To: design team
Subject: kick-off, 2 inch cinewhoop FPV quadcopter

Our dealers want a small camera drone with guarded propellers, flown through video goggles. Their customers film indoors and close to people, and they break things. We expect to sell 2,000 a year, without battery.

What it carries
- The dealers' digital video set. Camera: 16 g, 20 mm wide, M2 threads in both sides, 155 degree view, 130 mm lead. Transmitter: 33.5 mm square, 13 mm high, 8 W, M2 holes on a 25.5 mm square. Two antennas with 3.4 mm stalks.
- A four-cell 720 mAh pack: 14.8 V, 75 g, XT30 plug, held by a 15 mm strap. Plugging may take 40 N.
- Control electronics on the 25.5 mm pattern. The transmitter bay must also accept the 20 mm pattern.

Targets
- Under 250 g at take-off, the legal limit for the light class.
- No more than 155 mm long, 180 mm wide and 95 mm high with antennas on, to fit the carrying case.
- Five minutes of hover, and thrust of three times take-off weight for ten seconds.
- Camera tilt set by hand from level to at least 35 degrees up. No part of the airframe may show in the picture, and rotor vibration must not spoil it.
- Flies again after a 1 m drop onto a hard floor, in any attitude, with the pack on.
- Dry use, 0 to 35 °C.
- A dealer changes a propeller with one hand tool, and sets the drone up by USB-C without opening it.

Cost
Works cost must stay under 150 euros, without video set and battery.

Our shop
We make circuit boards and small plastic and metal parts. We hold no carbon-fibre sheet; it would have to be bought in ready cut. We can't mould polycarbonate thinner than 1 mm.

## Design

Axes: x forward, y left, z up from the floor. Sizes are in mm.

**1. What the brief asks of the structure**

I allow 149 g for the aircraft. With the 75 g pack it takes off at 224 g, or 2.20 N, so each rotor hovers at 0.55 N and must reach 1.65 N in a burst.

The drop is the hard case: 0.224 × 9.81 × 1 = 2.2 J. Stopped in an assumed 2 mm, that averages 1,100 N, or about 500 g. The 16 g camera then pulls with 80 N and the pack with 370 N.

**2. Rotors between two plates**

Motors on top of a deck would need a further guard level above them. I hang them under the deck instead, so the propellers turn between it and a lower guard. The two plates fence the blades, and the top stays free for the pack. The deck's spokes lie in the slower intake air, and the wash leaves through open rings.

The plates are 2 thick and 22 apart. Each ring is 53.2 inside. The blades clear it by 1.2 in plan, and clear the corner standoffs by 1.6.

With open sides, a finger would fit through the 22 gap and meet a blade, and these drones fly close to people. So a moulded wall, 1 thick and 15 high, stands on the guard along each side, round the outer side of both rotors and 1.8 outside the blades. The 7 left under the deck lets air in, but also an adult's fingertip: ISO 13857 asks for 20 behind such a slot, and the blades turn less than 10 away. Each wall slides on three standoffs, and four pegs in the guard keep it from being pushed in. Its ends are only 10 high, to pass under the camera's dampers; beside the tail that leaves an opening 8 wide above the blades. A small child's finger could still enter these gaps, and the rings stay open above and below. This hazard stays open: the gaps must be narrowed and the rings given grilles, and the thrust these cost worked out. The two walls weigh about 7 g. Their effect on thrust, and how far a hard push bends them, are to be tested.

**3. Fitting the video set among the rotors**

- A camera wholly ahead of the rings needs 9 behind its pivot and 20.1 in front. With the tail that makes 61.2 + 9 + 20.1 + 66.8 = 157 long, over the limit. The camera therefore sits between the front rings.
- On a 95 diagonal, a square rotor pattern leaves 0.8 between the camera's rear corner and a blade. That is less than the 1.0 the camera may float sideways. A pattern 70 wide by 64.2 long leaves 2.7.
- Set square to the aircraft, the transmitter's corners come within 25.2 of a rotor axis, and the blades reach 25.4. Turned 45 degrees, its sides stand 5.3 clear. The control board above is turned the same way, so each edge faces a motor.

**4. Motor and propeller**

By momentum theory 1.65 N from a 50.8 disc needs at least 30 W. A 1304 motor of 6000 rpm per volt gives 0.013 N m × 5,970 rad/s = 78 W at its rated 8 A. I estimate 2.4 N there, still to be tested. Direct drive needs no reducer.

At the 16 mN m peak, the two hub screws, 5 apart, carry 3.2 N each. Four motor screws on a 9 circle carry 0.9 N each. The shaft runs in two bearings 7.6 apart.

The four-blade propellers have edges of 0.3, which rules out our polycarbonate, so they are PA6. At 63,000 rpm a blade of even section sees about 14 MPa at 8 from the axis (ρω²(R² − r²)/2).

**5. Plates and posts**

Ready-cut carbon would be stiffer and lighter. Bare FR4 drilled and routed on our own board line saves buying in two plates per drone, and the cost limit decides for it. It also lets radio through to the receiver.

If one 3.2 × 2 spoke alone held a motor at 3 N, it would see 3 × 26.6 / 2.13 = 37 MPa.

Eight standoffs of 22 and two of 21 join the plates. They are 7075-T6, 3.5 across. If one takes the whole drop, its end face sees 1,100 / 4.4 = 250 MPa, and the plate round its 2.2 hole about 290 MPa.

The pack is strapped through two 6061-T6 rails. Its 370 N comes to 92 N for each of four M2 screws.

**6. A camera that floats but can't wander**

Bolted rigidly, the camera would take the rotors' 450 to 1,050 Hz directly. It hangs in a PA6-GF30 carrier on three silicone dampers. Stops limit a blow:
- 1.5 round the front centre standoff
- 1.0 sideways in the deck's notch
- a rubber pad on the guard below

The control board is 2.8 from the carrier's tail, beyond the float. Two side screws are both pivot and clamp; a notch in each side wall lets the hex key through to them, above the blades. Tilt runs from 0 to 40 degrees, with a stop at each end.

The lens leads the bumpers, or at full tilt lies less than 1 behind them, because a lens 10 behind them would see them at 74 degrees off axis, inside its 77.5. The price is that the hood meets a wall first, up to 7 ahead of the bumpers. In a nose-first drop the two camera screws press on the carrier's cheeks with 1,100 / (2 × 2 × 2.2) = 125 MPa, more than moist PA6-GF30 can be trusted with. The hood needs a soft ring outside the picture, and the cheeks metal bushes.

**7. Current and wiring**

- One board carries the flight controller and four speed controllers. Four separate ones would add boards, wiring and labour against the cost limit.
- All motors at rated torque draw an estimated 28 A. The XT30 socket bears 30 A briefly and 15 A lastingly. At the motors' peak the total could reach 41 A, so the software must hold it to 30 A, and to 15 A after ten seconds.
- Two 18 AWG leads run forward from the tail, with a 220 µF capacitor near the board. Each motor's three wires go to the nearest board edge.
- The camera's 130 lead lies in a spiral on the transmitter, then passes a tie and a free bow for tilt and float.
- The USB-C port belongs under the tail; only its lead is in the model yet.

**8. Edges, antennas and tail**

TPU bumpers cover the deck's four corners. Each antenna leans out 25 degrees, so a bank doesn't point both ends at the pilot. At 45 degrees the width would be 187, over the limit. TPU feet grip the stalks 0.2 tight over 9.6, and bend when the drone lands on its back.

The tail housing slides on two standoffs. A soft receiver holder, 7.3 high in a 7.0 gap, presses it against the deck without further screws.

**9. Making**

- Plates: FR4, drilled and routed; inside corners are rounded for the cutter.
- Standoffs: turned, tapped M2 at both ends.
- Strap rails: milled from below, then faced and chamfered.
- Bumpers, antenna feet, receiver and capacitor holders: moulded TPU. The feet need slides for the socket and the lead's notch.
- Housing, side walls and propellers: moulded PA6, with draft on housing walls, hubs and the side walls' inner faces.
- Carrier: moulded PA6-GF30, with two slides for the pivot holes.
- Dampers: pressed silicone.
- Battery pad: die-cut EPDM.
- Control and socket boards: our board line.
- Bought: motors, video set, receiver, socket, capacitor, grommets, clips, tie, nose pad, screws and nuts.

**10. Assembly and service**

1. Solder the socket, battery leads, USB lead and capacitor on the bench.
2. Deck down, hang the control board on its grommets. Fit rails and motors, and solder the motor wires.
3. Fit the camera to its carrier and hang both under the nose.
4. Add antenna feet, bumpers and standoffs, and slide the side walls on. Then add the tail housing with its socket board, the receiver and the capacitor holder.
5. Fit the antennas and transmitter. Mate all plugs while the frame is open, and tie the camera lead.
6. Close with the guard, which carries no wires and takes the side walls' pegs.
7. Try the motors' directions, then fit the propellers and the battery pad.

A propeller leaves downward through its ring after two screws, with a 1.5 hex key. A motor change means removing the guard and transmitter to reach the solder joints.

**11. Check against the brief**

- Take-off mass: 224 g as budgeted, leaving 26 g for strap and scatter. To be weighed, since glass plates are heavier than carbon.
- Size: met. 137 long at the worst tilt (limit 155), 162 wide (180), 83 high (95).
- Hover: to be tested. 80% of 720 mAh at an estimated 6.3 A gives 5.5 minutes.
- Guarded propellers: not met for fingers until the gaps are narrowed and the rings have grilles.
- Thrust: to be tested. Four times 2.4 N is 4.4 times the weight, before any loss to the side walls and grilles.
- Tilt: range met, 0 to 40 degrees against 35. Whether the screws can be set to let a hand turn the camera, yet hold it in flight, is to be worked out.
- Clear picture: met. The nearest bumper is about 87 degrees off axis at full tilt, and the picture ends at 77.5.
- Vibration: to be tested.
- Drop: not met nose-first until the hood has its ring and the cheeks their bushes; then to be tested. The protruding lens hood and the plate under a single standoff are the weak places.
- Temperature: to be tested. The motors are cooled by their propellers' air and have no lasting rating without it.
- Hole patterns: met, 25.5 in both plates and 20 in the guard.
- Pack and plug: the socket fits. The 40 N plugging load is to be tested.
- Propeller change: met, with one 1.5 hex key.
- USB-C set-up: not shown until the port is drawn, with room for its plug.
- Cost: not costed. FR4 plates and the single control board serve it. Parts, labour and moulds, spread over 2,000 a year, must be added up against the 150 euros.

There is no main switch or main fuse. The radio's disarm command stops the motors, and only unplugging isolates the pack.

design.py (build123d, millimetres) builds the pieces and their assembly, and ends with product, the parts list, where each made piece names the folder of its shop programs. Its other words: bodies: what moves as one, the first standing still; joins: how the copies of a body hold; joints: a tree, each at 0 in the pose drawn; holds_by: the pair that keeps a setting, or hand, or load; stops: copies that meet at the end of a range; cables: drawn only; order: each copy with the way it comes from, and how far; show: about six seconds of the product at work; in_place: wound, tied or threaded where it sits; yearly: how many are made in a year; spec: the ratings, loads, sizes and flows of such a product; drives: what moves each axis; tools: tool points with their payload; balances: it walks, flies, swims or balances. Part 1 of 2:

FILE: design.py
"""X forward, y left."""
from math import asin, atan, cos, degrees, radians, sin, sqrt, tan

from build123d import *


# Screws
M2, M2_PITCH, M2_TAP_DRILL, M2_CLEAR = 2, 0.4, 1.6, 2.2
HEAD_D, HEAD_H, HEX_KEY = 3.7, 1.1, 1.5
NUT_AF, NUT_H = 4, 1.6

# Levels
PLATE_T, STANDOFF_L, STANDOFF_D = 2, 22, 3.5
STANDOFF_THREAD, STANDOFF_DRILLED = 6, 7.5
GUARD_TOP = HEAD_H + PLATE_T
UNDER_DECK = GUARD_TOP + STANDOFF_L
DECK = UNDER_DECK + PLATE_T

# Plates
MOTOR_DIAGONAL, MOTOR_Y = 95, 35
MOTOR_X = sqrt((MOTOR_DIAGONAL / 2) ** 2 - MOTOR_Y ** 2)
RING_IN, RING_OUT, SPOKE_W, HUB_BLEND = 26.6, 29.1, 3.2, 13
MOTOR_PCD, MOTOR_RELIEF = 9, 3.8  # motor face: four M2 on a 9 mm circle
CORNER_REACH, CORNER_ANGLE, BOSS_R = 28.7, 36, 2.7
LUG_REACH, LUG_ANGLES, LUG_R, PEG_D = 25.5, (0, 65), 2, 1.6
WAIST_Y, WAIST_EDGE, SIDE_BAR_IN, BRIDGE_Y, WAIST_WINDOW_Y = 60.8, 62.5, 58.7, (37.8, 41.8), 21
CENTRE_POST_X, TAIL_POST = 33.4, (-51.3, 10.8)
TAIL_EDGE, NOTCH_X, NOTCH_Y, NOSE_X = -55.6, 37.8, 12, 61.2
HEX_WINDOW, HEX_RING, HEX_FIELD, HEX_SPOKE = 5.8, 8.3, 15, 3
SPARE_HOLE, SPARE_D = (31.8, 11.6), 1.8
CORNER_R = 0.8  # inside corners take the router's cutter
STACK_PITCH, SMALL_STACK_PITCH, STACK_TURN = 25.5, 20, 45  # the 25.5 and 20 mm FPV stack patterns

# Bumper
BUMPER_SPAN, BUMPER_CAP, BUMPER_OUT, BUMPER_TIP, BUMPER_BULGE = (-17, 82), 1, 31.1, 30.1, 4.5

# Side wall, between the plates; it is low at its ends, under the camera's dampers
WALL_IN, WALL_T, WALL_H, WALL_LOW = 27.2, 1, 15, 10
WALL_ENDS, WALL_PEG_AT, WALL_PEG_X, WALL_PEG_BOSS, KEY_GAP = (16.6, 21.5), (28.2, -42), 20, 1.3, 4  # the ends: where it starts, and where it reaches full height

# Strap rail
RAIL_Y, RAIL_L, RAIL_W, RAIL_H = 19, 29, 4.4, 6.2
RAIL_END, RAIL_EDGE, RAIL_CORNER = 2.2, 0.7, 1
RAIL_SLOT_L, RAIL_SLOT_H, RAIL_SLOT_LEAN = 19, 3.6, 30
RAIL_SCREW_X, RAIL_THREAD, RAIL_DRILLED = 11.7, 3.6, 4.6

# Battery pad
PAD_T, PAD_HOLE = 1.5, 4

# Antenna and its foot
ANTENNA_LEAN, STALK_D, ANTENNA_L, CAP_D, CAP_L = 25, 3.4, 49.5, 15, 16
FOOT_W, FOOT_TOP, FOOT_UNDER, FOOT_BACK = 6.8, 1.3, 1, -13
SOCKET_MOUTH, SOCKET_D, SOCKET_DEPTH = (-6.6, 8), 6, 9.6  # the mouth is measured from the waist screw
STALK_GRIP, COAX_BEND = 0.2, 2.8  # by which the socket squeezes the stalk over its whole depth; the radius of the lead under it
COAX_NOTCH_W, COAX_NOTCH_H = 2.4, 4  # under the stalk; it passes the lead's U.FL plug, 2 x 2

# Tail: AMASS XT30 battery socket, 10.2 x 5.2 with pins 5 apart
XT30_X, XT30_L, XT30_W, XT30_PITCH, XT30_H, XT30_FLOOR, XT30_PIN = -58.5, 10.2, 5.2, 5, 9.5, 3.5, 2
TRAY_H, TRAY_WALL, TRAY_RIM, TRAY_FRONT, TRAY_BACK, SLEEVE_D = 6, 1.3, 2.2, -53, -66.8, 6
POST_PLAY, SOCKET_PLAY = 0.3, 0.4
STRIP_HALF = [(6.3, 5.5), (3, 11.2), (-5, 11.2), (-8.3, 7.2)]  # the socket board, from the socket's middle
STRIP_T, STRIP_GAP, STRIP_SCREW_Y, STRIP_HOLE, XT30_HOLE, STRIP_LEAD = 1.6, 1.5, 8.3, 2.4, 2.3, (4.1, 4.2)
SETUP_PADS = [(-7, 5.9), (-5.6, 5.9), (-4.2, 5.9), (-6.2, 7.3), (-4.8, 7.3)]  # for the five wires of the USB lead
TAPPING_D, TAPPING_L, TAPPING_PILOT = 2.2, 6.5, 1.8
HOLDER_H, HOLDER_FRONT, HOLDER_BACK, HOLDER_FLOOR = 7, -46.5, -59, 1.2
RECEIVER_X, RECEIVER_W, RECEIVER_H = -52.8, 10, 4.5
PILLAR_X, PILLAR_W, PILLAR_WALL, LEAD_LANE = (-38.4, -31), 14, 1.5, 4.2
CAPACITOR_X, CAPACITOR_D, CAPACITOR_L, CAPACITOR_PITCH = -26.8, 8, 12, 3.5
CUP_H, CUP_GAP = 7, 5
DRAFT, LEAD_IN = 0.6, 0.4
GRIP = 0.3  # by which a soft holder is stretched or squeezed
HOLDER_FREE_H = HOLDER_H + GRIP

# Camera, 20 wide over its M2 faces, and its carrier
CAMERA_W, CAMERA_H, LENS_D, LENS_REACH, CAMERA_BACK = 20, 20.4, 23, 16, -5
TILT, TILT_RANGE = 20, (0, 40)
PIVOT = (49.9, 0, 15.7)
CAMERA_LEAD = (-9, 4.5, -4)
DAMPER_AT = [(27.5, 0), (53.8, 15.8), (53.8, -15.8)]
DAMPER_H, DAMPER_D, DAMPER_NECK, DAMPER_BORE, CONE_H, CONE_D = 5, 6, 2.6, 1.4, 2.2, 3.9
CARRIER_T, CHEEK_T, CHEEK_H, CARRIER_FLOAT = 2, 2.2, 5.2, 1.5
CARRIER_THROAT, STOP_X, STOP_Z, STOP_W = 40, 42.2, (-3, -6.3), 3  # the boss of the camera's lead meets the stop at 0, its back at 40 degrees
CARRIER_TOP = UNDER_DECK - DAMPER_H
CARRIER_TAIL = 25.1  # clear of the control board by more than the float
EAR_X, EAR_FLOAT, EAR_PROUD = (44, 52, 59), 1, 0.6  # the cheeks rise into the deck's notch, which stops them sideways
NOSE_PAD_X, NOSE_PAD = 50.2, (3, 10, 1)  # stops the camera downward
TIE_Z, TIE_W, TIE_T, COAX_D = 12, 2.5, 0.8, 1.6

# Motor, size 1304: levels are measured down from its mounting face
STATOR_D, STATOR_H, STATOR_TOP, TEETH, POLES = 13, 4, -5.3, 9, 12
BELL_D, BELL_RIM, BELL_FLOOR, PROP_SEAT = 18.2, -5, -10.6, -12.8
MOTOR_FOOT, MOTOR_TUBE, SHAFT_D, BEARING_D, BEARING_H = 2.4, 5, 1.5, 4, 2
BEARING_LEVELS, MOTOR_LEAD = (-2.6, -10.2), (6, -1.2)

# Propeller, 2 x 2.2 inch, four blades
PROP_D, PROP_PITCH, BLADES, HUB_D, HUB_H, PROP_SCREW_PITCH = 50.8, 55.9, 4, 9, 5, 5
PROP_SCREW_ANGLE = -45  # between the blades
BLADE_LEVEL, BLADE_RISE, BLADE_CAMBER = -2.5, 3.8, 0.03
# radius, trailing and leading edge in plan, thickness, thickness of the edges; the first three rows flare into the hub
BLADE_ROWS = [(3.2, -2.3, 2.3, 2.4, 0.8), (4.6, -2.4, 2.4, 2.2, 0.8), (6, -2.6, 2.5, 1.6, 0.5), (8, -3.1, 2.8, 1.3, 0.4), (11, -3.7, 3.4, 1.1, 0.35), (15, -3.2, 3.7, 0.95, 0.3),
              (19, -2.7, 3.5, 0.85, 0.3), (22.5, -2.3, 2.9, 0.8, 0.3), (24.3, -2.1, 2.1, 0.75, 0.3), (PROP_D / 2 - 0.1, -2, 1, 0.75, 0.3)]
AEROFOIL = [(0, 0), (0.12, 0.6), (0.4, 0.95), (0.7, 1), (0.92, 0.7), (1, 0)]  # from the trailing edge: share of the chord, and of the thickness beyond the edges'

# Control board; on each edge, places are (out from the centre, along the edge)
BOARD_W, BOARD_T, BOARD_CHAMFER, BOARD_HOLE = 38, 1.6, 6.5, 3
GROMMET_D, GROMMET_TOP, GROMMET_UNDER = 4.5, 3, 1.2
BOARD_Z = UNDER_DECK - GROMMET_TOP - BOARD_T
PHASE_PADS = [(17.5, 0.6), (17.5, 4.5), (17.5, 8.4)]
LEAD_D, LEAD_HOLE, BATTERY_PADS = 2, 2.3, [(16.8, -3.7), (16.8, -8)]  # plus, minus
CAPACITOR_PADS = [(16.3, -13.2), (17.6, -11.2)]  # plus, minus
PLUG_AT = (BOARD_W / 2, -6.3)
SH_PITCH, SH_RIM, SH_H = 1, 1, 2.9  # JST SH socket
RADIO_PLUG_W, RADIO_PLUG_TOP = 3 * SH_PITCH + 2 * SH_RIM, RECEIVER_H - 0.4  # the receiver's four-way JST SH plug
RADIO_NOTCH_W, RADIO_NOTCH_SILL = RADIO_PLUG_W + 1.4, HOLDER_FLOOR + RADIO_PLUG_TOP - SH_H - 0.3  # its way through the holder's front wall
VOLTS, MOTOR_PEAK_A = 14.8, 10
PEAK_A = 4 * MOTOR_PEAK_A + 1  # with video and radio

# Video unit
VIDEO_W, VIDEO_H, VIDEO_SEAM = 33.5, 13, 10.4
VIDEO_TOP = GUARD_TOP + VIDEO_H
VIDEO_PLUG, UFL_AT, UFL_H = (6.3, 10), (13.2, 6.8), 1.6  # along its edge and high; out and along
LOOP_R, LOOP_OUTLET, LOOP_ANGLES, LOOP_RISE, CLIP_ANGLES = 10.5, 6.5, (200, 650), 150, (0, 110)  # the camera's spare lead lies on top in a spiral


def polar(reach, angle, centre=(0, 0)):
    return centre[0] + reach * cos(radians(angle)), centre[1] + reach * sin(radians(angle))


def on_ring(reach, angle):
    """A place round the front left motor."""
    return polar(reach, angle, (MOTOR_X, MOTOR_Y))


def both_sides(*points):
    """The points, then their mirror images across the centre line: a closed outline if they are one half of it."""
    return [*points, *((x, -y) for x, y in reversed(points) if y)]


def four_ways(x, y):
    """Front left, rear left, rear right, front right."""
    return [(x, y), (-x, y), (-x, -y), (x, -y)]


def stack(pitch):
    return [polar(pitch / sqrt(2), STACK_TURN + 45 + 90 * k) for k in range(4)]


MOTORS = four_ways(MOTOR_X, MOTOR_Y)
CORNER_POSTS = four_ways(*on_ring(CORNER_REACH, CORNER_ANGLE))
WAIST_POSTS = both_sides((0, WAIST_Y))
CENTRE_POSTS = [(CENTRE_POST_X, 0), (-CENTRE_POST_X, 0)]
TAIL_POSTS = both_sides(TAIL_POST)
POSTS = CORNER_POSTS + CENTRE_POSTS + TAIL_POSTS + WAIST_POSTS
MOTOR_SCREWS = [polar(MOTOR_PCD / 2, 90 * k, motor) for motor in MOTORS for k in range(4)]
PEGS = [p for angle in LUG_ANGLES for p in four_ways(*on_ring(LUG_REACH, angle))]
WALL_PEGS = four_ways(*on_ring(*WALL_PEG_AT)) + four_ways(WALL_PEG_X, WAIST_Y)
RAIL_SCREWS = four_ways(RAIL_SCREW_X, RAIL_Y)
STRIP_SCREWS = both_sides((XT30_X, STRIP_SCREW_Y))
PROP_SCREWS = [polar(PROP_SCREW_PITCH / 2, PROP_SCREW_ANGLE + turn) for turn in (0, 180)]
UPPER_HOLES = {PEG_D: PEGS, SPARE_D: both_sides(SPARE_HOLE), M2_CLEAR: POSTS + MOTOR_SCREWS + RAIL_SCREWS + stack(STACK_PITCH), DAMPER_NECK: DAMPER_AT, MOTOR_RELIEF: MOTORS}
LOWER_HOLES = {M2_CLEAR: POSTS + stack(STACK_PITCH) + stack(SMALL_STACK_PITCH), PEG_D: WALL_PEGS}
ON_FLOOR = (Align.CENTER, Align.CENTER, Align.MIN)
HANGING = (Align.CENTER, Align.CENTER, Align.MAX)


def corners(sketch):
    """The vertices at which an outline really turns."""
    def turns(v):
        a, b = (e.tangent_at(0 if (e @ 0 - Vector(v)).length < 1e-4 else 1) for e in sketch.edges() if any((Vector(w) - Vector(v)).length < 1e-4 for w in e.vertices()))
        return abs(a.dot(b)) < 0.995
    return [v for v in sketch.vertices() if turns(v)]


def outline(points, radius=0):
    """A polygon, with rounded corners if a radius is given."""
    turn = sum(a[0] * b[1] - a[1] * b[0] for a, b in zip(points, points[1:] + points[:1]))
    with BuildSketch(mode=Mode.PRIVATE) as shape:
        Polygon(*(points if turn > 0 else points[::-1]), align=None)
        if radius:
            fillet(shape.vertices(), radius)
    return shape.sketch


def plate_outline(nose, nose_angle, tail, tail_angle):
    """Four rings joined by hollow side bars, with a boss at each outer standoff."""
    drop = RING_OUT - (WAIST_EDGE - MOTOR_Y)
    side_r = (MOTOR_X ** 2 + drop ** 2) / (2 * drop) - RING_OUT
    touch = 90 + degrees(asin(MOTOR_X / (side_r + RING_OUT)))
    rear = lambda angle: four_ways(*on_ring(RING_OUT, angle))[1]
    with BuildSketch(mode=Mode.PRIVATE) as plate:
        with BuildLine():
            Polyline(*nose, on_ring(RING_OUT, nose_angle))
            ThreePointArc(on_ring(RING_OUT, nose_angle), on_ring(RING_OUT, 45), on_ring(RING_OUT, touch))
            ThreePointArc(on_ring(RING_OUT, touch), (0, WAIST_EDGE), rear(touch))
            ThreePointArc(rear(touch), rear(45), rear(tail_angle))
            Polyline(rear(tail_angle), *tail)
            mirror(about=Plane.XZ)
        make_face()
        with Locations(*CORNER_POSTS, *WAIST_POSTS):
            Circle(BOSS_R)
        fillet(corners(plate), CORNER_R)
    return plate.sketch


def waist_window(y0, y1, radius):
    """The opening between a front and a rear ring, on the left side."""
    with BuildSketch(mode=Mode.PRIVATE) as window:
        with Locations((0, (y0 + y1) / 2)):
            Rectangle(MOTOR_X + 8, y1 - y0)
        with Locations(*MOTORS[:2]):
            Circle(RING_OUT, mode=Mode.SUBTRACT)
        fillet(corners(window), radius)
    return window.sketch


def spoke_window(facing, deck=None):
    """One of the four openings of the front left ring, less the lugs and the deck that reach into it."""
    root = on_ring(SPOKE_W / sqrt(2), facing)
    with BuildSketch(mode=Mode.PRIVATE) as window:
        add(outline([root, polar(60, facing - 45, root), polar(60, facing + 45, root)]))
        fillet(window.vertices().sort_by_distance((*root, 0))[0], HUB_BLEND)
        if deck:
            add(outline(deck), mode=Mode.SUBTRACT)
            fillet(window.vertices().sort_by(Axis.X)[0], 2.2)
        else:
            with Locations(MOTORS[0]):
                Circle(RING_IN, mode=Mode.INTERSECT)
            with Locations(*(on_ring(LUG_REACH, angle) for angle in LUG_ANGLES)):
                Circle(LUG_R, mode=Mode.SUBTRACT)
        if facing == 180:
            with Locations(RAIL_SCREWS[0]):
                Circle(3.4, mode=Mode.SUBTRACT)
        fillet(corners(window), CORNER_R)
    return window.sketch


def hex_windows():
    """Three openings round the hexagonal ring at the middle of the deck."""
    with BuildSketch(mode=Mode.PRIVATE) as windows:
        RegularPolygon(HEX_FIELD, 6)
        RegularPolygon(HEX_RING, 6, mode=Mode.SUBTRACT)
        with PolarLocations(HEX_FIELD / 2 + 2, 3, start_angle=60):
            Rectangle(HEX_FIELD, HEX_SPOKE, mode=Mode.SUBTRACT)
        fillet(corners(windows), CORNER_R)
    return windows.sketch


def make_upper_plate():
    shape = plate_outline([(NOTCH_X, 0), (NOTCH_X, 8.7), (41.1, NOTCH_Y), (NOSE_X, NOTCH_Y), (NOSE_X, 16.6), (58.6, 19.6)], -25, [(TAIL_EDGE, 14), (TAIL_EDGE, 0)], -39)
    shared = [spoke_window(facing) for facing in (0, 90, 180)]
    front = shared + [spoke_window(270, deck=[(-20, -20), (80, -20), (80, 36.6), (35.5, 14.4), (-20, 14.4)])]
    rear = [w.mirror(Plane.YZ) for w in shared + [spoke_window(270)]]
    left = front + rear + [waist_window(WAIST_WINDOW_Y, BRIDGE_Y[0], CORNER_R), waist_window(BRIDGE_Y[1], SIDE_BAR_IN, 1.6)]
    middle = [hex_windows(), outline([polar(HEX_WINDOW, 60 * k) for k in range(6)], CORNER_R),
              outline(both_sides((20.5, 4.3), (16.3, 7.1), (16.3, 12.6), (24.5, 7.2)), CORNER_R),
              outline(both_sides((-30.4, 2), (-32.8, 5.2), (-24, 6.6), (-22.6, 5.2)), CORNER_R),
              outline(both_sides((-36.4, 2), (-38.6, 6), (-45, 8.2), (-48, 6)), CORNER_R)]
    with BuildPart() as plate:
        extrude(shape, amount=PLATE_T, dir=(0, 0, 1))
        extrude([f for w in left + [w.mirror(Plane.XZ) for w in left] + middle for f in w.faces()], amount=PLATE_T, dir=(0, 0, 1), mode=Mode.SUBTRACT)
        for d, places in UPPER_HOLES.items():
            with Locations(*places):
                Hole(d / 2)
    return plate.part


def guard_ring():
    """The opening of the front left ring in the lower guard."""
    with BuildSketch(mode=Mode.PRIVATE) as window:
        with Locations(MOTORS[0]):
            Circle(RING_IN)
        with Locations(CORNER_POSTS[0]):
            Circle(BOSS_R, mode=Mode.SUBTRACT)
        fillet(corners(window), 2)
    return window.sketch


def make_lower_guard():
    shape = plate_outline([(52, 0), (52, 11.6), (56.4, 13.4)], -31, [(TAIL_EDGE, 13), (TAIL_EDGE, 0)], -39)
    left = [guard_ring(), guard_ring().mirror(Plane.YZ), waist_window(BRIDGE_Y[1], SIDE_BAR_IN, 1.6), waist_window(24, BRIDGE_Y[0], 1.6)]
    middle = [outline(both_sides((37.5, 5.4), (45, 8.8), (48.5, 7.5)), 1),
              outline([polar(10, 90 * k) for k in range(4)], 2)]  # cools the video unit
    with BuildPart() as guard:
        extrude(shape, amount=PLATE_T, dir=(0, 0, 1))
        extrude([f for w in left + [w.mirror(Plane.XZ) for w in left] + middle for f in w.faces()], amount=PLATE_T, dir=(0, 0, 1), mode=Mode.SUBTRACT)
        for d, places in LOWER_HOLES.items():
            with Locations(*places):
                Hole(d / 2)
    return guard.part


def tapped_hole(thread, drilled):
    """A blind M2 hole that runs up from z = 0."""
    with BuildPart(mode=Mode.PRIVATE) as hole:
        Cylinder(M2 / 2, thread, align=ON_FLOOR)
        Cylinder(M2_TAP_DRILL / 2, drilled, align=ON_FLOOR)
    return hole.part


def make_standoff(length=STANDOFF_L):
    hole = tapped_hole(STANDOFF_THREAD, STANDOFF_DRILLED)
    with BuildPart() as post:
        Cylinder(STANDOFF_D / 2, length, align=ON_FLOOR)
        chamfer(post.edges().filter_by(GeomType.CIRCLE), 0.2)
        with Locations((0, 0, 0), Location((0, 0, length), (180, 0, 0))):
            add(hole, mode=Mode.SUBTRACT)
    return post.part


def make_waist_standoff():
    return make_standoff(STANDOFF_L - FOOT_UNDER)


def bumper_seat():
    """The rim of the plate that a bumper's skirt lies against, round its own motor."""
    with BuildSketch(mode=Mode.PRIVATE) as seat:
        with Locations(Rot(Z=180)):
            Circle(RING_OUT + 0.05)
        with Locations(Location(polar(CORNER_REACH, CORNER_ANGLE), 180)):
            Circle(BOSS_R + 0.1)
        add(outline([(0, 0), polar(80, BUMPER_SPAN[0] - 5), polar(80, BUMPER_SPAN[1] + 5)]), mode=Mode.INTERSECT)
        fillet(corners(seat), 1)
    return seat.sketch


def make_left_bumper():
    """Front left and rear right. The origin lies on the motor's axis, in the top of the deck."""
    first, last = BUMPER_SPAN
    screw, lugs = polar(CORNER_REACH, CORNER_ANGLE), [polar(LUG_REACH, angle) for angle in LUG_ANGLES]
    with BuildPart() as bumper:
        with BuildSketch(Plane.XY.offset(-PLATE_T)) as plan:
            with BuildLine():
                ThreePointArc(polar(BUMPER_TIP, first), polar(BUMPER_OUT, first + 20), polar(BUMPER_OUT, CORNER_ANGLE))
                ThreePointArc(polar(BUMPER_OUT, CORNER_ANGLE), polar(BUMPER_OUT, last - 20), polar(BUMPER_TIP, last))
                Polyline(polar(BUMPER_TIP, last), polar(RING_OUT - 0.7, last), polar(RING_IN, last - 12))
                ThreePointArc(polar(RING_IN, last - 12), polar(RING_IN, CORNER_ANGLE), polar(RING_IN, first + 12))
                Polyline(polar(RING_IN, first + 12), polar(RING_OUT - 0.7, first), polar(BUMPER_TIP, first))
            make_face()
            with Locations(Location(screw, 180 + CORNER_ANGLE)):
                Circle(BUMPER_BULGE)
            with Locations(Rot(Z=180)):
                Circle(RING_IN, mode=Mode.SUBTRACT)
            fillet([v for v in corners(plan) if Vector(v).length > BUMPER_OUT - 0.5], 5)
            with Locations(*lugs):
                Circle(LUG_R)
        extrude(amount=PLATE_T + BUMPER_CAP)
        chamfer([e for e in bumper.edges().group_by(Axis.Z)[-1] if Vector(e.center().X, e.center().Y).length > BUMPER_TIP], 0.5)
        extrude(bumper_seat(), amount=PLATE_T, dir=(0, 0, -1), mode=Mode.SUBTRACT)
        with Locations(*lugs):
            Cylinder(PEG_D / 2, PLATE_T + 0.3, align=HANGING)
        chamfer(bumper.edges().group_by(Axis.Z)[0], 0.3)
        with Locations(screw):
            Hole(M2_CLEAR / 2)
    return bumper.part


def make_right_bumper():
    """Front right and rear left."""
    return mirror(make_left_bumper(), Plane.XZ)


def make_side_wall():
    """On the left, round both rotors; turned half round, it fits the right. It stands on the guard, z = 0, and its corner sleeves reach the deck."""
    inner_y, pegs = WAIST_Y - WALL_T / 2, [p for p in WALL_PEGS if p[1] > 0]
    with BuildPart() as wall:
        with BuildSketch():
            with Locations(*MOTORS[:2]):
                Circle(WALL_IN + WALL_T)
            with Locations((0, inner_y / 2)):
                Rectangle(2 * MOTOR_X, inner_y, mode=Mode.SUBTRACT)
            with Locations((0, WAIST_Y)):
                Rectangle(2 * MOTOR_X, WALL_T)
            Rectangle(4 * WAIST_Y, 2 * WALL_ENDS[0], mode=Mode.SUBTRACT)
        extrude(amount=WALL_H)
        with Locations((0, 0, WALL_LOW)):
            Box(4 * WAIST_Y, 2 * WALL_ENDS[1], WALL_H, align=ON_FLOOR, mode=Mode.SUBTRACT)
        with Locations((PIVOT[0], 0, WALL_LOW), (-PIVOT[0], 0, WALL_LOW)):  # lets the hex key through to the camera's screws
            Box(KEY_GAP, 2 * WAIST_Y, WALL_H, align=ON_FLOOR, mode=Mode.SUBTRACT)
        with Locations(*CORNER_POSTS[:2]):
            Cylinder(BOSS_R, STANDOFF_L, align=ON_FLOOR)
        with Locations(*MOTORS[:2]):
            Cone(WALL_IN, WALL_IN + STANDOFF_L * tan(radians(DRAFT)), STANDOFF_L, align=ON_FLOOR, mode=Mode.SUBTRACT)
        with Locations(WAIST_POSTS[0]):
            Cylinder(BOSS_R, WALL_H, align=ON_FLOOR)
        with Locations(*pegs):
            Cylinder(WALL_PEG_BOSS, WALL_LOW, align=ON_FLOOR)
            Cylinder((PEG_D - 0.2) / 2, PLATE_T - 0.2, align=HANGING)
        with Locations(*CORNER_POSTS[:2], WAIST_POSTS[0]):
            Hole((STANDOFF_D + POST_PLAY) / 2)
    return wall.part


def make_strap_rail():
    end, slot_top = RAIL_L / 2, RAIL_SLOT_L / 2 - RAIL_SLOT_H * tan(radians(RAIL_SLOT_LEAN))
    hole = tapped_hole(RAIL_THREAD, RAIL_DRILLED)
    with BuildPart() as rail:
        Box(RAIL_L, RAIL_W, RAIL_H, align=ON_FLOOR)
        chamfer(rail.edges().filter_by(Axis.X).group_by(Axis.Z)[-1], RAIL_EDGE)
        with BuildSketch() as plan:
            Rectangle(RAIL_L, RAIL_W)
            chamfer(plan.vertices(), RAIL_CORNER)
        extrude(amount=RAIL_H, mode=Mode.INTERSECT)
        with BuildSketch(Plane.XZ):
            add(outline([(-end, 0), (-RAIL_SLOT_L / 2, 0), (-slot_top, RAIL_SLOT_H), (slot_top, RAIL_SLOT_H), (RAIL_SLOT_L / 2, 0), (end, 0),
                         (end, RAIL_H - RAIL_END), (end - RAIL_END, RAIL_H), (RAIL_END - end, RAIL_H), (-end, RAIL_H - RAIL_END)]))
        extrude(amount=RAIL_W, both=True, mode=Mode.INTERSECT)
        with Locations((RAIL_SCREW_X, 0), (-RAIL_SCREW_X, 0)):
            add(hole, mode=Mode.SUBTRACT)
    return rail.part


def make_battery_pad():
    window = outline(both_sides((-22.6, 5), (-24.2, 6.2), (-32.6, 5.2), (-35.2, 2.6), (-37, 5.6), (-45, 8), (-48, 5.8)), 0.5)
    with BuildPart() as pad:
        with BuildSketch() as plan:
            add(outline(both_sides((-18.8, 6), (-23.5, 10), (-45, 13.5), (-50, 15.6), (-52.8, 15), (TAIL_EDGE, 12.6), (TAIL_EDGE, 9.2), (-57.2, 8.6), (-57.2, 5.6), (TAIL_EDGE, 5.6))))
            with Locations(*MOTORS[1:3]):
                Circle(RING_IN, mode=Mode.SUBTRACT)
            with Locations(stack(STACK_PITCH)[1]):
                Circle(2.6, mode=Mode.SUBTRACT)
            fillet(corners(plan), 0.5)
        extrude(amount=PAD_T)
        extrude(window, amount=PAD_T, mode=Mode.SUBTRACT)
        with Locations(*TAIL_POSTS):
            Hole(PAD_HOLE / 2)
    return pad.part


MOUTH = Location((0, *SOCKET_MOUTH), (-ANTENNA_LEAN, 0, 0))


def foot_cores():
    """The hollows of an antenna foot: the bore for the stalk, the screw's hole, and the notch for the coaxial lead."""
    with BuildPart(mode=Mode.PRIVATE) as stalk:
        with Locations(MOUTH * Pos(Z=-SOCKET_DEPTH)):  # the stalk stops on the ledges round the notch
            Cylinder((STALK_D - STALK_GRIP) / 2, 30, align=ON_FLOOR)
        with Locations(MOUTH):
            Cone((STALK_D - STALK_GRIP) / 2, (STALK_D + GRIP) / 2, LEAD_IN, align=HANGING)
            Cylinder((STALK_D + GRIP) / 2, 30, align=ON_FLOOR)
    with BuildPart(mode=Mode.PRIVATE) as screw:
        Cylinder(M2_CLEAR / 2, 30, align=HANGING)
        Cylinder(M2_CLEAR / 2, FOOT_TOP, align=ON_FLOOR)
    with BuildPart(mode=Mode.PRIVATE) as lead:
        with Locations(MOUTH * Pos(0, COAX_NOTCH_W / 2, -SOCKET_DEPTH)):
            Box(COAX_NOTCH_W, 30, COAX_NOTCH_H, align=(Align.CENTER, Align.MAX, Align.MAX))
    return stalk.part, screw.part, lead.part


def make_antenna_foot():
    """It forks over the side bar. The origin lies on the waist screw, in the top of the deck; +y is outboard."""
    half, bottom, cores = FOOT_W / 2, -PLATE_T - FOOT_UNDER, foot_cores()
    with BuildPart() as foot:
        with BuildSketch(Plane.XY.offset(bottom)) as plan:
            with Locations((0, FOOT_BACK / 2)):
                Rectangle(FOOT_W, -FOOT_BACK)
            fillet(plan.vertices().group_by(Axis.Y)[0], 1)
            Circle(half)
        extrude(amount=FOOT_TOP - bottom)
        fillet(foot.edges().group_by(Axis.Z)[-1], 0.4)
        with Locations((0, SIDE_BAR_IN - WAIST_Y, 0)):
            Box(2 * FOOT_W, 10, PLATE_T, align=(Align.CENTER, Align.MIN, Align.MAX), mode=Mode.SUBTRACT)
        with Locations(MOUTH):
            Cylinder(SOCKET_D / 2, SOCKET_DEPTH, align=HANGING)
        with BuildSketch(Plane.XY.offset(FOOT_TOP - 0.2)):  # the socket flares into the lug
            with Locations((0, -7.4)):
                Ellipse(half - 0.5, 4.9)
        with BuildSketch(Plane.XY.offset(FOOT_TOP + 3)):
            with Locations((0, -8.2)):
                Ellipse(SOCKET_D / 2 - 0.4, 3)
        loft()
        add(cores, mode=Mode.SUBTRACT)
    return foot.part


def tray_outline(inset=0, rim=0):
    return outline(both_sides((TRAY_FRONT - inset, 13.2 - inset), (-63.6 + rim / 2, 12.8 - inset), (TRAY_BACK + rim, 8.6 - inset / 2)), 2 - inset)


def housing_hollows():
    """The tray's pocket round its two bosses, the socket's window, and the bores."""
    with BuildPart(mode=Mode.PRIVATE) as hollow:
        extrude(tray_outline(TRAY_WALL, TRAY_RIM), amount=TRAY_WALL + STRIP_GAP - TRAY_H, taper=DRAFT)
        with Locations(*((x, y, -TRAY_H) for x, y in STRIP_SCREWS)):
            Cone(2.2, 2.1, TRAY_H - 0.4, align=ON_FLOOR, mode=Mode.SUBTRACT)
        with Locations(*STRIP_SCREWS):
            Cylinder(TAPPING_PILOT / 2, TRAY_H, align=HANGING)
        with Locations((XT30_X, 0)):
            Box(XT30_W + SOCKET_PLAY, XT30_L + SOCKET_PLAY, TRAY_H, align=HANGING)
        with Locations(*TAIL_POSTS):
            Cone((STANDOFF_D + POST_PLAY) / 2, STANDOFF_D / 2 + POST_PLAY, STANDOFF_L - HOLDER_H, align=HANGING)
    return hollow.part


def make_rear_housing():
    """It hangs from the underside of the deck, z = 0."""
    height, hollows = STANDOFF_L - HOLDER_H, housing_hollows()
    with BuildPart() as housing:
        with BuildSketch():
            with Locations((TAIL_POST[0] + 1.8, 0)):
                Rectangle(TRAY_WALL + 0.3, 2 * TAIL_POST[1])
        extrude(amount=-height, taper=DRAFT)
        with BuildSketch(Plane.YZ):  # the battery leads pass under this arch
            add(outline([(-6.5, -height), (6.5, -height), (5, 4.5 - height), (-5, 4.5 - height)]))
        extrude(amount=TRAY_BACK, mode=Mode.SUBTRACT)
        extrude(tray_outline(), amount=STRIP_GAP - TRAY_H, taper=DRAFT)
        with Locations(*((x, y, -TRAY_H) for x, y in STRIP_SCREWS)):  # the socket board stands off by the height of its solder joints
            Cone(2.1, 2.2, STRIP_GAP, align=ON_FLOOR)
        with Locations(*TAIL_POSTS):
            Cone(SLEEVE_D / 2 - 0.15, SLEEVE_D / 2, height, align=HANGING)
        add(hollows, mode=Mode.SUBTRACT)
    return housing.part


def holder_hollows():
    with BuildPart(mode=Mode.PRIVATE) as hollow:
        with Locations((RECEIVER_X, 0, HOLDER_FLOOR)):
            Box(RECEIVER_W - GRIP, RECEIVER_W - GRIP, HOLDER_FREE_H - HOLDER_FLOOR, align=ON_FLOOR)
        with BuildSketch(Plane((RECEIVER_X, 0, HOLDER_FREE_H - LEAD_IN))):
            Rectangle(RECEIVER_W - GRIP, RECEIVER_W - GRIP)
        extrude(amount=LEAD_IN, taper=-35)
        with BuildSketch(Plane((HOLDER_FRONT - 1, 0, HOLDER_FREE_H))):  # for the receiver's JST SH plug
            Rectangle(3.4, RADIO_NOTCH_W)
        extrude(amount=RADIO_NOTCH_SILL - HOLDER_FREE_H, taper=4)
        with Locations(*TAIL_POSTS):
            Cylinder((STANDOFF_D + POST_PLAY) / 2, HOLDER_FREE_H, align=ON_FLOOR)
    return hollow.part


def make_receiver_holder():
    """Squeezed between the guard and the rear housing, it keeps the housing against the deck."""
    hollows = holder_hollows()
    shape = outline(both_sides((HOLDER_FRONT, 10.6), (-49.8, 13.8), (-53, 13.8), (-54.4, 12), (-54.4, 6.6), (HOLDER_BACK, 6.6)), 1)
    with BuildPart() as holder:
        extrude(shape, amount=HOLDER_FREE_H, taper=-DRAFT)
        add(hollows, mode=Mode.SUBTRACT)
    return holder.part


def make_capacitor_holder():
    """A fork on the rear centre standoff: it slides up past the leads, and its walls keep them from the propellers. The cup in front grips the capacitor."""
    post, lean = CENTRE_POSTS[1], tan(radians(DRAFT))
    middle, length = sum(PILLAR_X) / 2, PILLAR_X[1] - PILLAR_X[0]
    with BuildPart() as holder:
        with BuildSketch():
            with Locations(*both_sides((middle, (PILLAR_W - PILLAR_WALL) / 2))):
                RectangleRounded(length, PILLAR_WALL, 0.5)
        extrude(amount=STANDOFF_L, taper=DRAFT)
        with BuildSketch():  # a floor, and a web on which the leads lie
            with Locations((middle, 0)):
                Rectangle(length, PILLAR_W - PILLAR_WALL)
        extrude(amount=PILLAR_WALL, taper=DRAFT)
        with BuildSketch():
            with Locations(post):
                Rectangle(PILLAR_WALL, PILLAR_W - PILLAR_WALL)
        extrude(amount=CUP_H, taper=DRAFT)
        for place, d in ((post, STANDOFF_D), ((CAPACITOR_X, 0), CAPACITOR_D)):
            with Locations(place):
                Cone(d / 2 + 1.2, d / 2 + 1.2 - CUP_H * lean, CUP_H, align=ON_FLOOR)
        for place, d, floor in ((post, STANDOFF_D, 0), ((CAPACITOR_X, 0), CAPACITOR_D, PILLAR_WALL)):
            with Locations((*place, CUP_H)):
                Cylinder((d - GRIP) / 2, CUP_H - floor, align=HANGING, mode=Mode.SUBTRACT)
                Cone((d - GRIP) / 2, (d + GRIP) / 2, LEAD_IN, align=HANGING, mode=Mode.SUBTRACT)
        with BuildSketch():  # the cup is open in front and under the can's vent
            SlotCenterPoint((CAPACITOR_X + CAPACITOR_D / 2, 0), (CAPACITOR_X, 0), CUP_GAP)
        extrude(amount=CUP_H, taper=-DRAFT, mode=Mode.SUBTRACT)
    return holder.part


def carrier_ears():
    """The parts of the cheeks that stand above the yoke. A blow presses their thin tops between the camera and the deck."""
    side, top, thin = CAMERA_W / 2, DECK + EAR_PROUD - CARRIER_TOP, NOTCH_Y - EAR_FLOAT
    with BuildPart(mode=Mode.PRIVATE) as ears:
        with BuildSketch(Plane.XZ):
            add(outline([(EAR_X[0] - 1, 0), (EAR_X[2], 0), (EAR_X[2] - 0.5, 3), (EAR_X[1], top), (EAR_X[0], top)]))
        extrude(amount=NOTCH_Y, both=True)
        with BuildSketch(Plane.YZ):
            add(outline([(side, 0), (thin + 0.8, 0), (thin + 0.05, DAMPER_H - CARRIER_FLOAT), (thin, top), (side, top)]))
            mirror(about=Plane.YZ)
        extrude(amount=NOSE_X, mode=Mode.INTERSECT)
    return ears.part


def make_camera_carrier():
    """A yoke that floats round the front centre standoff; its top is z = 0."""
    side, pivot_z, foot = CAMERA_W / 2, PIVOT[2] - CARRIER_TOP, -CARRIER_T - CHEEK_H
    ears = carrier_ears()
    yoke = outline(both_sides((CARRIER_TAIL, 1.8), (26.5, 3.6), (31, 6), (39, 13.4), (45, 14.4), (50.5, 19.3), (55.4, 19.3), (58.5, 15.7), (60.5, 11.6), (60.5, side), (CARRIER_THROAT, side)))
    with BuildPart() as carrier:
        extrude(yoke, amount=-CARRIER_T)
        with BuildSketch(Plane.XZ.offset(side)):
            add(outline([(44, -CARRIER_T), (47.6, foot), (52, foot), (58.2, -5.8), (60.4, -CARRIER_T)]))
        cheek = extrude(amount=CHEEK_T)
        with BuildSketch(Plane.YZ.offset(56.2)):  # a gusset under each wing
            add(outline([(side + CHEEK_T, -CARRIER_T), (15.6, -CARRIER_T), (side + CHEEK_T, -5.6)]))
        gusset = extrude(amount=1.8)
        mirror([cheek, gusset], Plane.XZ)
        add(ears)
        with BuildSketch():  # leads the camera in
            add(outline(both_sides((59, side), (61, side + 2 * LEAD_IN))))
        extrude(amount=foot, mode=Mode.SUBTRACT)
        with BuildSketch(Plane.XZ.offset(-CAMERA_LEAD[1])):
            add(outline([(CARRIER_THROAT - 2, -CARRIER_T), (CARRIER_THROAT - 1, STOP_Z[1]), (STOP_X, STOP_Z[1]), (STOP_X, STOP_Z[0]), (CARRIER_THROAT, STOP_Z[0]), (CARRIER_THROAT, -CARRIER_T)]))
        extrude(amount=STOP_W / 2, both=True)
        with Locations(CENTRE_POSTS[0]):
            Hole(STANDOFF_D / 2 + CARRIER_FLOAT)
        with Locations(*DAMPER_AT):
            Hole(DAMPER_NECK / 2)
        with Locations(Location((PIVOT[0], 0, pivot_z), (90, 0, 0))):
            Hole(M2_CLEAR / 2)
    return carrier.part


def make_damper():
    """The origin lies at the middle of its ball."""
    ball, neck, bore = DAMPER_H / 2, DAMPER_NECK / 2, DAMPER_BORE / 2
    with BuildPart() as damper:
        with BuildSketch(Plane.XZ):
            with BuildLine():
                half = [(2.1, ball), (neck, ball), (neck, ball + PLATE_T), (CONE_D / 2, ball + PLATE_T), (CONE_D / 2, ball + PLATE_T + 0.4), (neck, ball + PLATE_T + CONE_H), (bore, ball + PLATE_T + CONE_H)]
                Polyline(*both_sides(*half))
                ThreePointArc(half[0], (DAMPER_D / 2, 0), (half[0][0], -ball))
            make_face()
        revolve(axis=Axis.Z)
    return damper.part


def blade_line(radius, trailing, leading, shares):
    """Points of a blade's middle line, at shares of its chord. Its line of no lift has the nominal pitch, flattened at the root to the hub's height."""
    width = leading - trailing
    rise = min(width * tan(atan(PROP_PITCH / radians(360 * radius)) - 2 * BLADE_CAMBER), BLADE_RISE, 0.65 * width)
    return [Vector(radius, trailing + u * width, BLADE_LEVEL + (u - 0.5) * rise + 4 * u * (1 - u) * BLADE_CAMBER * width) for u in shares]


def blade_section(radius, trailing, leading, thickness, edge):
    shares, up = [u for u, _ in AEROFOIL], [Vector(0, 0, (edge + t * (thickness - edge)) / 2) for _, t in AEROFOIL]
    back, face = (Edge.make_spline([p + u * way for p, u in zip(blade_line(radius, trailing, leading, shares), up)], parameters=shares) for way in (1, -1))
    return Face(Wire([back, Edge.make_line(back @ 1, face @ 1), face, Edge.make_line(face @ 0, back @ 0)]))


def propeller_holes():
    with BuildPart(mode=Mode.PRIVATE) as holes:
        Cylinder(SHAFT_D / 2, HUB_H, align=HANGING)  # for the motor's 1.5 mm shaft
        Cone(SHAFT_D / 2, SHAFT_D / 2 + 0.2, LEAD_IN, align=HANGING)
        with Locations(*PROP_SCREWS):
            Cylinder(M2_CLEAR / 2, HUB_H, align=HANGING)
    return holes.part


def make_ccw_propeller():
    """It blows down as it turns anticlockwise, seen from above; z = 0 seats on the bell."""
    sections, holes = [blade_section(*row) for row in BLADE_ROWS], propeller_holes()
    with BuildPart() as propeller:
        Cone(HUB_D / 2, HUB_D / 2 - HUB_H * tan(radians(DRAFT)), HUB_H, align=HANGING, rotation=(0, 0, 45))
        blade = loft(sections, mode=Mode.PRIVATE)
        with PolarLocations(0, BLADES):
            add(blade)
        add(holes, mode=Mode.SUBTRACT)
    return propeller.part


def make_cw_propeller():
    return mirror(make_ccw_propeller(), Plane.XZ.rotated((0, 0, PROP_SCREW_ANGLE)))


def make_control_board():
    with BuildPart() as board:
        with BuildSketch() as plan:
            Rectangle(BOARD_W, BOARD_W)
            chamfer(plan.vertices(), BOARD_CHAMFER)
            fillet(plan.vertices(), 2)
        extrude(amount=BOARD_T)
        with GridLocations(STACK_PITCH, STACK_PITCH, 2, 2):
            Hole(BOARD_HOLE / 2)
        with Locations(*((-out, -along) for out, along in BATTERY_PADS)):
            Hole(LEAD_HOLE / 2)
    return board.part


def make_socket_board():
    with BuildPart() as board:
        with BuildSketch():
            add(outline(both_sides(*STRIP_HALF), 1.5))
        extrude(amount=STRIP_T)
        with Locations(*both_sides(STRIP_LEAD)):
            Hole(LEAD_HOLE / 2)
        with Locations((0, STRIP_SCREW_Y), (0, -STRIP_SCREW_Y)):
            Hole(STRIP_HOLE / 2)
        with Locations((0, XT30_PITCH / 2), (0, -XT30_PITCH / 2)):
            Hole(XT30_HOLE / 2)
    return board.part


# Bought parts

def make_motor_base():
    """Its leads leave along the diagonal between -x and -y."""
    with BuildPart() as base:
        with BuildSketch():
            SlotCenterToCenter(MOTOR_PCD, 3.6)
            SlotCenterToCenter(MOTOR_PCD, 3.6, rotation=90)
            Circle(3.8)
            with Locations(polar(MOTOR_LEAD[0] / 2, 225)):
                Rectangle(MOTOR_LEAD[0], 3, rotation=45)
        extrude(amount=-MOTOR_FOOT)
        Cylinder(MOTOR_TUBE / 2, -BEARING_LEVELS[1], align=HANGING)
        Hole(BEARING_D / 2 - 0.5)
        Cylinder(BEARING_D / 2, -BEARING_LEVELS[0], align=HANGING, mode=Mode.SUBTRACT)
        with Locations((0, 0, BEARING_LEVELS[1])):
            Cylinder(BEARING_D / 2, BEARING_H, align=ON_FLOOR, mode=Mode.SUBTRACT)
        with PolarLocations(MOTOR_PCD / 2, 4):
            Hole(M2 / 2)
    return base.part


def make_motor_stator():
    with BuildPart() as stator:
        with BuildSketch(Plane.XY.offset(STATOR_TOP)):
            Circle(STATOR_D / 2)
            Circle(STATOR_D / 2 - 0.5, mode=Mode.SUBTRACT)
            with PolarLocations(STATOR_D / 2, TEETH, start_angle=180 / TEETH):
                Rectangle(2, 0.9, mode=Mode.SUBTRACT)
            with PolarLocations(4.6, TEETH):
                Rectangle(3.2, 1)
            Circle(3.4)
            Circle(MOTOR_TUBE / 2, mode=Mode.SUBTRACT)
        extrude(amount=-STATOR_H)
    return stator.part


def make_motor_winding():
    """Nine coils, and the ring of wire that links them."""
    with BuildPart() as winding:
        with BuildSketch(Plane.YZ.offset(3.5)):
            with Locations((0, STATOR_TOP - STATOR_H / 2)):
                RectangleRounded(2.4, STATOR_H + 1.6, 0.9)
                Rectangle(1, STATOR_H, mode=Mode.SUBTRACT)
        coil = extrude(amount=2.3, mode=Mode.PRIVATE)
        with PolarLocations(0, TEETH):
            add(coil)
        with BuildSketch(Plane.XY.offset(STATOR_TOP - STATOR_H - 0.1)):
            Circle(3.9)
            Circle(3.2, mode=Mode.SUBTRACT)
        extrude(amount=-0.5)
    return winding.part


def make_motor_bearing():
    with BuildPart() as bearing:
        Cylinder(BEARING_D / 2, BEARING_H, align=ON_FLOOR)
        Hole(SHAFT_D / 2)
    return bearing.part


def make_motor_bell():
    with BuildPart() as bell:
        with BuildSketch(Plane.XZ):
            add(outline([(SHAFT_D / 2, PROP_SEAT), (HUB_D / 2, PROP_SEAT), (BELL_D / 2 - 0.8, PROP_SEAT + 0.6), (BELL_D / 2, BELL_FLOOR - 0.8), (BELL_D / 2, BELL_RIM),
                         (BELL_D / 2 - 0.5, BELL_RIM), (BELL_D / 2 - 0.5, BELL_FLOOR), (SHAFT_D / 2, BELL_FLOOR)]))
        revolve(axis=Axis.Z)
        with PolarLocations(6.3, 6):
            Hole(1.7)
        with Locations(*PROP_SCREWS):
            Hole(M2 / 2)
    return bell.part


def make_motor_magnets():
    """The steel ring with its twelve magnets."""
    with BuildPart() as ring:
        with BuildSketch(Plane.XY.offset(BELL_RIM)):
            Circle(BELL_D / 2 - 0.5)
            Circle(7.8, mode=Mode.SUBTRACT)
        extrude(amount=BELL_FLOOR - BELL_RIM)
        with BuildSketch(Plane.XY.offset(STATOR_TOP)):
            Circle(7.9)
            Circle(STATOR_D / 2 + 0.25, mode=Mode.SUBTRACT)
            with PolarLocations(7.3, POLES):
                Rectangle(2, 0.4, mode=Mode.SUBTRACT)
        extrude(amount=-STATOR_H)
    return ring.part


def make_motor_shaft():
    """With the clip that keeps it in."""
    with BuildPart() as shaft:
        with Locations((0, 0, 0.4)):
            Cylinder(SHAFT_D / 2, HUB_H - PROP_SEAT, align=HANGING)
        with Locations((0, 0, BEARING_LEVELS[0] + BEARING_H + 0.05)):
            Cylinder(1.4, 0.3, align=ON_FLOOR)
    return shaft.part


def make_camera():
    """It looks along +x; the origin lies on its pivot."""
    with BuildPart() as camera:
        with BuildSketch(Plane.XZ):
            add(outline(both_sides((CAMERA_BACK, 8.4), (CAMERA_BACK + 3.4, CAMERA_H / 2), (4.2, CAMERA_H / 2), (5.4, 7.9), (9.4, 7.9), (10.4, 5.6))))
        extrude(amount=CAMERA_W / 2, both=True)
        with BuildSketch():
            add(outline([(0, 0), (0, CAMERA_H / 2 - 0.2), (2, CAMERA_H / 2 + 0.6), (LENS_REACH - 1.5, LENS_D / 2), (LENS_REACH + 0.5, LENS_D / 2), (LENS_REACH + 0.5, LENS_D / 2 - 0.8),
                         (LENS_REACH - 0.3, LENS_D / 2 - 1), (LENS_REACH - 0.3, 7.4), (LENS_REACH + 0.1, 7.2), (LENS_REACH + 0.1, 6.6), (LENS_REACH - 2, 6.6), (LENS_REACH - 2, 0)]))
        revolve(axis=Axis.X)
        Box(60, CAMERA_W, 60, mode=Mode.INTERSECT)
        with Locations((LENS_REACH, 0, 0)):  # the hood stands out only above and below
            with Locations((0, 9, 0), (0, -9, 0)):
                Box(2, 3.4, LENS_D, align=(Align.MIN, Align.CENTER, Align.CENTER), mode=Mode.SUBTRACT)
        with Locations(Location(CAMERA_LEAD, (0, 90, 0))):
            Cone(1.6, 2.6, CAMERA_BACK - CAMERA_LEAD[0], align=ON_FLOOR)
        for side in (1, -1):
            with Locations(*(Location((0, side * CAMERA_W / 2, z), (-90 * side, 0, 0)) for z in (-8.2, 0, 8.2))):
                Cylinder(M2 / 2, 3.6, align=HANGING, mode=Mode.SUBTRACT)
        with Locations((2.6, 0, CAMERA_H / 2)):
            Cylinder(0.9, 2, align=ON_FLOOR, mode=Mode.SUBTRACT)
    return camera.part


def make_camera_lens():
    with BuildPart() as lens:
        with BuildSketch():
            with BuildLine():
                Polyline((LENS_REACH - 0.4, 6.6), (LENS_REACH - 2, 6.6), (LENS_REACH - 2, 0), (LENS_REACH + 0.4, 0))
                TangentArc((LENS_REACH + 0.4, 0), (LENS_REACH - 0.4, 6.6), tangent=(0, 1))
            make_face()
        revolve(axis=Axis.X)
        with Locations(Location((LENS_REACH - 0.1, 0, 0), (0, 90, 0))):  # the ring round the pupil
            Cylinder(2.6, 1, align=ON_FLOOR, mode=Mode.SUBTRACT)
            Cone(2, 1, 0.4, align=ON_FLOOR)
    return lens.part


def make_video_unit():
    with BuildPart() as unit:
        with BuildSketch():
            RectangleRounded(VIDEO_W, VIDEO_W, 3.2)
        extrude(amount=VIDEO_H)
        chamfer(unit.edges().group_by(Axis.Z)[-1], 1)
        with Locations((0, 0, 5.5)):
            with GridLocations(1.5, VIDEO_W, 17, 2):
                Box(0.8, 1.6, 7, mode=Mode.SUBTRACT)
        with BuildSketch(Plane.XY.offset(VIDEO_SEAM)):
            RectangleRounded(VIDEO_W + 1, VIDEO_W + 1, 3.7)
            RectangleRounded(VIDEO_W - 0.4, VIDEO_W - 0.4, 3, mode=Mode.SUBTRACT)
        extrude(amount=0.2, mode=Mode.SUBTRACT)
        with GridLocations(STACK_PITCH, STACK_PITCH, 2, 2):
            Cylinder(M2 / 2, 4, align=ON_FLOOR, mode=Mode.SUBTRACT)
        with Locations((-VIDEO_W / 2, -VIDEO_PLUG[0], VIDEO_PLUG[1])):  # six-way JST SH socket
            Box(2, 5 * SH_PITCH + 2 * SH_RIM, SH_H, mode=Mode.SUBTRACT)
        with Locations((*UFL_AT, VIDEO_H), (-UFL_AT[0], -UFL_AT[1], VIDEO_H)):  # U.FL sockets
            Cylinder(1, UFL_H, align=ON_FLOOR)
        with Locations(Location((*polar(LOOP_OUTLET, LOOP_ANGLES[0] - STACK_TURN), VIDEO_H), (0, 0, LOOP_ANGLES[0] - STACK_TURN))):  # the camera's lead leaves this cover
            Box(3, 3, COAX_D + 0.4, align=(Align.CENTER, Align.MAX, Align.MIN))
    return unit.part


def make_lead_clip():
    """A saddle over a lead that runs along y."""
    with BuildPart() as clip:
        Box(6, 3, 0.4, align=ON_FLOOR)
        Box(COAX_D + 1.2, 3, COAX_D + 0.5, align=ON_FLOOR)
        Box(COAX_D + 0.3, 3, COAX_D + 0.1, align=ON_FLOOR, mode=Mode.SUBTRACT)
    return clip.part


def make_cable_tie():
    """Round a standoff, and a lead that passes aslant behind it."""
    r = STANDOFF_D / 2
    with BuildPart() as tie:
        with BuildSketch():
            with Locations((r + 1.5, 0)):
                Rectangle(3, 3.6)
            for grow, mode in ((TIE_T, Mode.ADD), (0, Mode.SUBTRACT)):
                with Locations((-COAX_D / 2 - 0.1, 0)):
                    RectangleRounded(2 * (r + grow) + COAX_D + 0.2, 2 * (r + grow), 1 + grow, mode=mode)
        extrude(amount=TIE_W / 2, both=True)
    return tie.part


def make_nose_pad():
    with BuildPart() as pad:
        Box(*NOSE_PAD, align=ON_FLOOR)
    return pad.part


def make_antenna():
    """The origin lies in the mouth of its foot."""
    cap, stalk, r = ANTENNA_L - CAP_L, STALK_D / 2, CAP_D / 2
    with BuildPart() as antenna:
        with BuildSketch(Plane.XZ):
            add(outline([(0, -SOCKET_DEPTH), (stalk, -SOCKET_DEPTH), (stalk, cap - 2.4), (3.1, cap - 2.4), (3.3, cap), (r - 0.8, cap), (r - 0.2, cap + 0.6), (r, cap + 3.8),
                         (r - 0.2, cap + 3.9), (r, cap + 4), (r - 0.4, ANTENNA_L - 0.8), (r - 1.2, ANTENNA_L), (0, ANTENNA_L)]))
        revolve(axis=Axis.Z)
        for start, length in ((cap + 5.5, 7.5), (ANTENNA_L - 1.6, 2)):  # four flutes, each with a notch in the rim above it
            with Locations((0, 0, start)):
                with PolarLocations(r + 0.1, 4):
                    Cylinder(0.9, length, align=ON_FLOOR, mode=Mode.SUBTRACT)
    return antenna.part


def make_battery_socket():
    """XT30 shroud; z = 0 stands on its board."""
    with BuildPart() as socket:
        with BuildSketch() as plan:
            Rectangle(XT30_W, XT30_L)
            chamfer(plan.vertices().group_by(Axis.Y)[-1], 1.3)
        extrude(amount=XT30_H)
        with BuildSketch(Plane.XY.offset(XT30_H)):
            offset(plan.sketch_local, -0.5, kind=Kind.INTERSECTION)
        extrude(amount=XT30_FLOOR - XT30_H, mode=Mode.SUBTRACT)
        with Locations((0, XT30_PITCH / 2), (0, -XT30_PITCH / 2)):
            Hole(XT30_PIN / 2)
    return socket.part


def make_socket_pin():
    with BuildPart() as pin:
        with Locations((0, 0, -STRIP_T - 0.6)):
            Cylinder(XT30_PIN / 2, XT30_H + STRIP_T + 0.2, align=ON_FLOOR)
        fillet(pin.edges().sort_by(Axis.Z)[-1], 0.9)
        with Locations((0, 0, XT30_FLOOR)):  # the collar holds the shroud down
            Cylinder(1.4, 0.4, align=ON_FLOOR)
    return pin.part


def make_capacitor():
    with BuildPart() as can:
        Cylinder(CAPACITOR_D / 2, CAPACITOR_L, align=ON_FLOOR)
        fillet(can.edges().filter_by(GeomType.CIRCLE), 0.5)
    return can.part

def make_receiver():
    with BuildPart() as receiver:
        Box(RECEIVER_W, RECEIVER_W, RECEIVER_H, align=ON_FLOOR)
        with Locations((-2.5, 0, RECEIVER_H)):  # ceramic aerial
            Box(3, 3, 1.2, align=ON_FLOOR)
        with Locations((RECEIVER_W / 2, 0, RADIO_PLUG_TOP)):  # four-way JST SH socket
            Box(2, RADIO_PLUG_W, SH_H, align=HANGING, mode=Mode.SUBTRACT)
    return receiver.part


def make_grommet():
    """z = 0 is the underside of the board."""
    with BuildPart() as grommet:
        with Locations((0, 0, -GROMMET_UNDER)):
            Cylinder(GROMMET_D / 2, GROMMET_UNDER, align=ON_FLOOR)
        Cylinder(BOARD_HOLE / 2, BOARD_T, align=ON_FLOOR)
        with Locations((0, 0, BOARD_T)):
            Cylinder(GROMMET_D / 2, GROMMET_TOP, align=ON_FLOOR)
        Hole(M2 / 2)
    return grommet.part


def make_button_screw(length):
    with BuildPart() as screw:
        with BuildSketch(Plane.XZ):
            with BuildLine():
                Polyline((1.05, HEAD_H), (0, HEAD_H), (0, -length), (M2 / 2 - 0.2, -length), (M2 / 2, 0.2 - length), (M2 / 2, 0), (HEAD_D / 2, 0), (HEAD_D / 2, 0.25))
                RadiusArc((HEAD_D / 2, 0.25), (1.05, HEAD_H), -1.6)
            make_face()
        revolve(axis=Axis.Z)
        with BuildSketch(Plane.XY.offset(HEAD_H)):
            RegularPolygon(HEX_KEY / 2, 6, major_radius=False)
        extrude(amount=-0.8, mode=Mode.SUBTRACT)
    return screw.part


def make_tapping_screw():
    with BuildPart() as screw:
        Cylinder(2, 1.6, align=ON_FLOOR)
        fillet(screw.edges().sort_by(Axis.Z)[-1], 0.8)
        Cylinder(TAPPING_D / 2, TAPPING_L, align=HANGING)
        with Locations((0, 0, 1.6), Location((0, 0, 1.6), (0, 0, 90))):
            Box(2, 0.5, 1, align=HANGING, mode=Mode.SUBTRACT)
    return screw.part


def make_nut():
    with BuildPart() as nut:
        with BuildSketch():
            RegularPolygon(NUT_AF / 2, 6, major_radius=False)
        extrude(amount=NUT_H)
        Hole(M2 / 2)
    return nut.part


# Places

ROTORS = ["front left", "rear left", "rear right", "front right"]
MOTOR_SCREW_L, FRAME_SCREW_L, BUMPER_SCREW_L, BOARD_SCREW_L, PROP_SCREW_L = 4, 5, 8, 10, 7
FLIP = Rot(X=180)
STATOR_PLACES = [Location((x, y, UNDER_DECK), (0, 0, 90 * k)) for k, (x, y) in enumerate(MOTORS)]
ROTOR_PLACES = [Pos(x, y, UNDER_DECK) for x, y in MOTORS]
BUMPER_PLACES = [Location((x, y, DECK), (0, 0, 0 if x > 0 else 180)) for x, y in MOTORS]
FOOT_PLACES = [Location((x, y, DECK), (0, 0, 0 if y > 0 else 180)) for x, y in WAIST_POSTS]
CAMERA_PLACE = Location(PIVOT, (0, -TILT, 0))
STRIP_Z = UNDER_DECK - TRAY_H - STRIP_T


def at_level(points, z):
    return [Pos(x, y, z) for x, y in points]


if __name__ == "__main__":
    standoff, waist_standoff, rail, foot, damper = make_standoff(), make_waist_standoff(), make_strap_rail(), make_antenna_foot(), make_damper()
    left_bumper, right_bumper, cw, ccw = make_left_bumper(), make_right_bumper(), make_cw_propeller(), make_ccw_propeller()
    base, stator, winding, bearing = make_motor_base(), make_motor_stator(), make_motor_winding(), make_motor_bearing()
    bell, magnets, shaft = make_motor_bell(), make_motor_magnets(), make_motor_shaft()
    antenna, grommet, nut, pin = make_antenna(), make_grommet(), make_nut(), make_socket_pin()
    motor_screw, frame_screw, bumper_screw, board_screw = map(make_button_screw, (MOTOR_SCREW_L, FRAME_SCREW_L, BUMPER_SCREW_L, BOARD_SCREW_L))
    prop_screw, strip_screw, clip, side_wall = make_button_screw(PROP_SCREW_L), make_tapping_screw(), make_lead_clip(), make_side_wall()
    assembly = Compound(children=[
        Pos(Z=UNDER_DECK) * make_upper_plate(),  # Upper plate-1
        Pos(Z=HEAD_H) * make_lower_guard(),  # Lower guard-1
        *[p * standoff for p in at_level(CORNER_POSTS + CENTRE_POSTS + TAIL_POSTS, GUARD_TOP)],  # Standoff
        *[p * waist_standoff for p in at_level(WAIST_POSTS, GUARD_TOP)],  # Waist standoff
        *[Location((0, 0, GUARD_TOP), (0, 0, turn)) * side_wall for turn in (0, 180)],  # Side wall
        *[p * left_bumper for p in BUMPER_PLACES[0::2]],  # Left bumper
        *[p * right_bumper for p in BUMPER_PLACES[1::2]],  # Right bumper
        *[p * rail for p in at_level(both_sides((0, RAIL_Y)), DECK)],  # Strap rail
        Pos(Z=DECK) * make_battery_pad(),  # Battery pad-1
        *[p * foot for p in FOOT_PLACES],  # Antenna foot
        *[p * MOUTH * antenna for p in FOOT_PLACES],  # Antenna
        Pos(Z=UNDER_DECK) * make_rear_housing(),  # Rear housing-1
        Pos(XT30_X, 0, STRIP_Z) * make_socket_board(),  # Socket board-1
        Pos(XT30_X, 0, STRIP_Z + STRIP_T) * make_battery_socket(),  # Battery socket-1
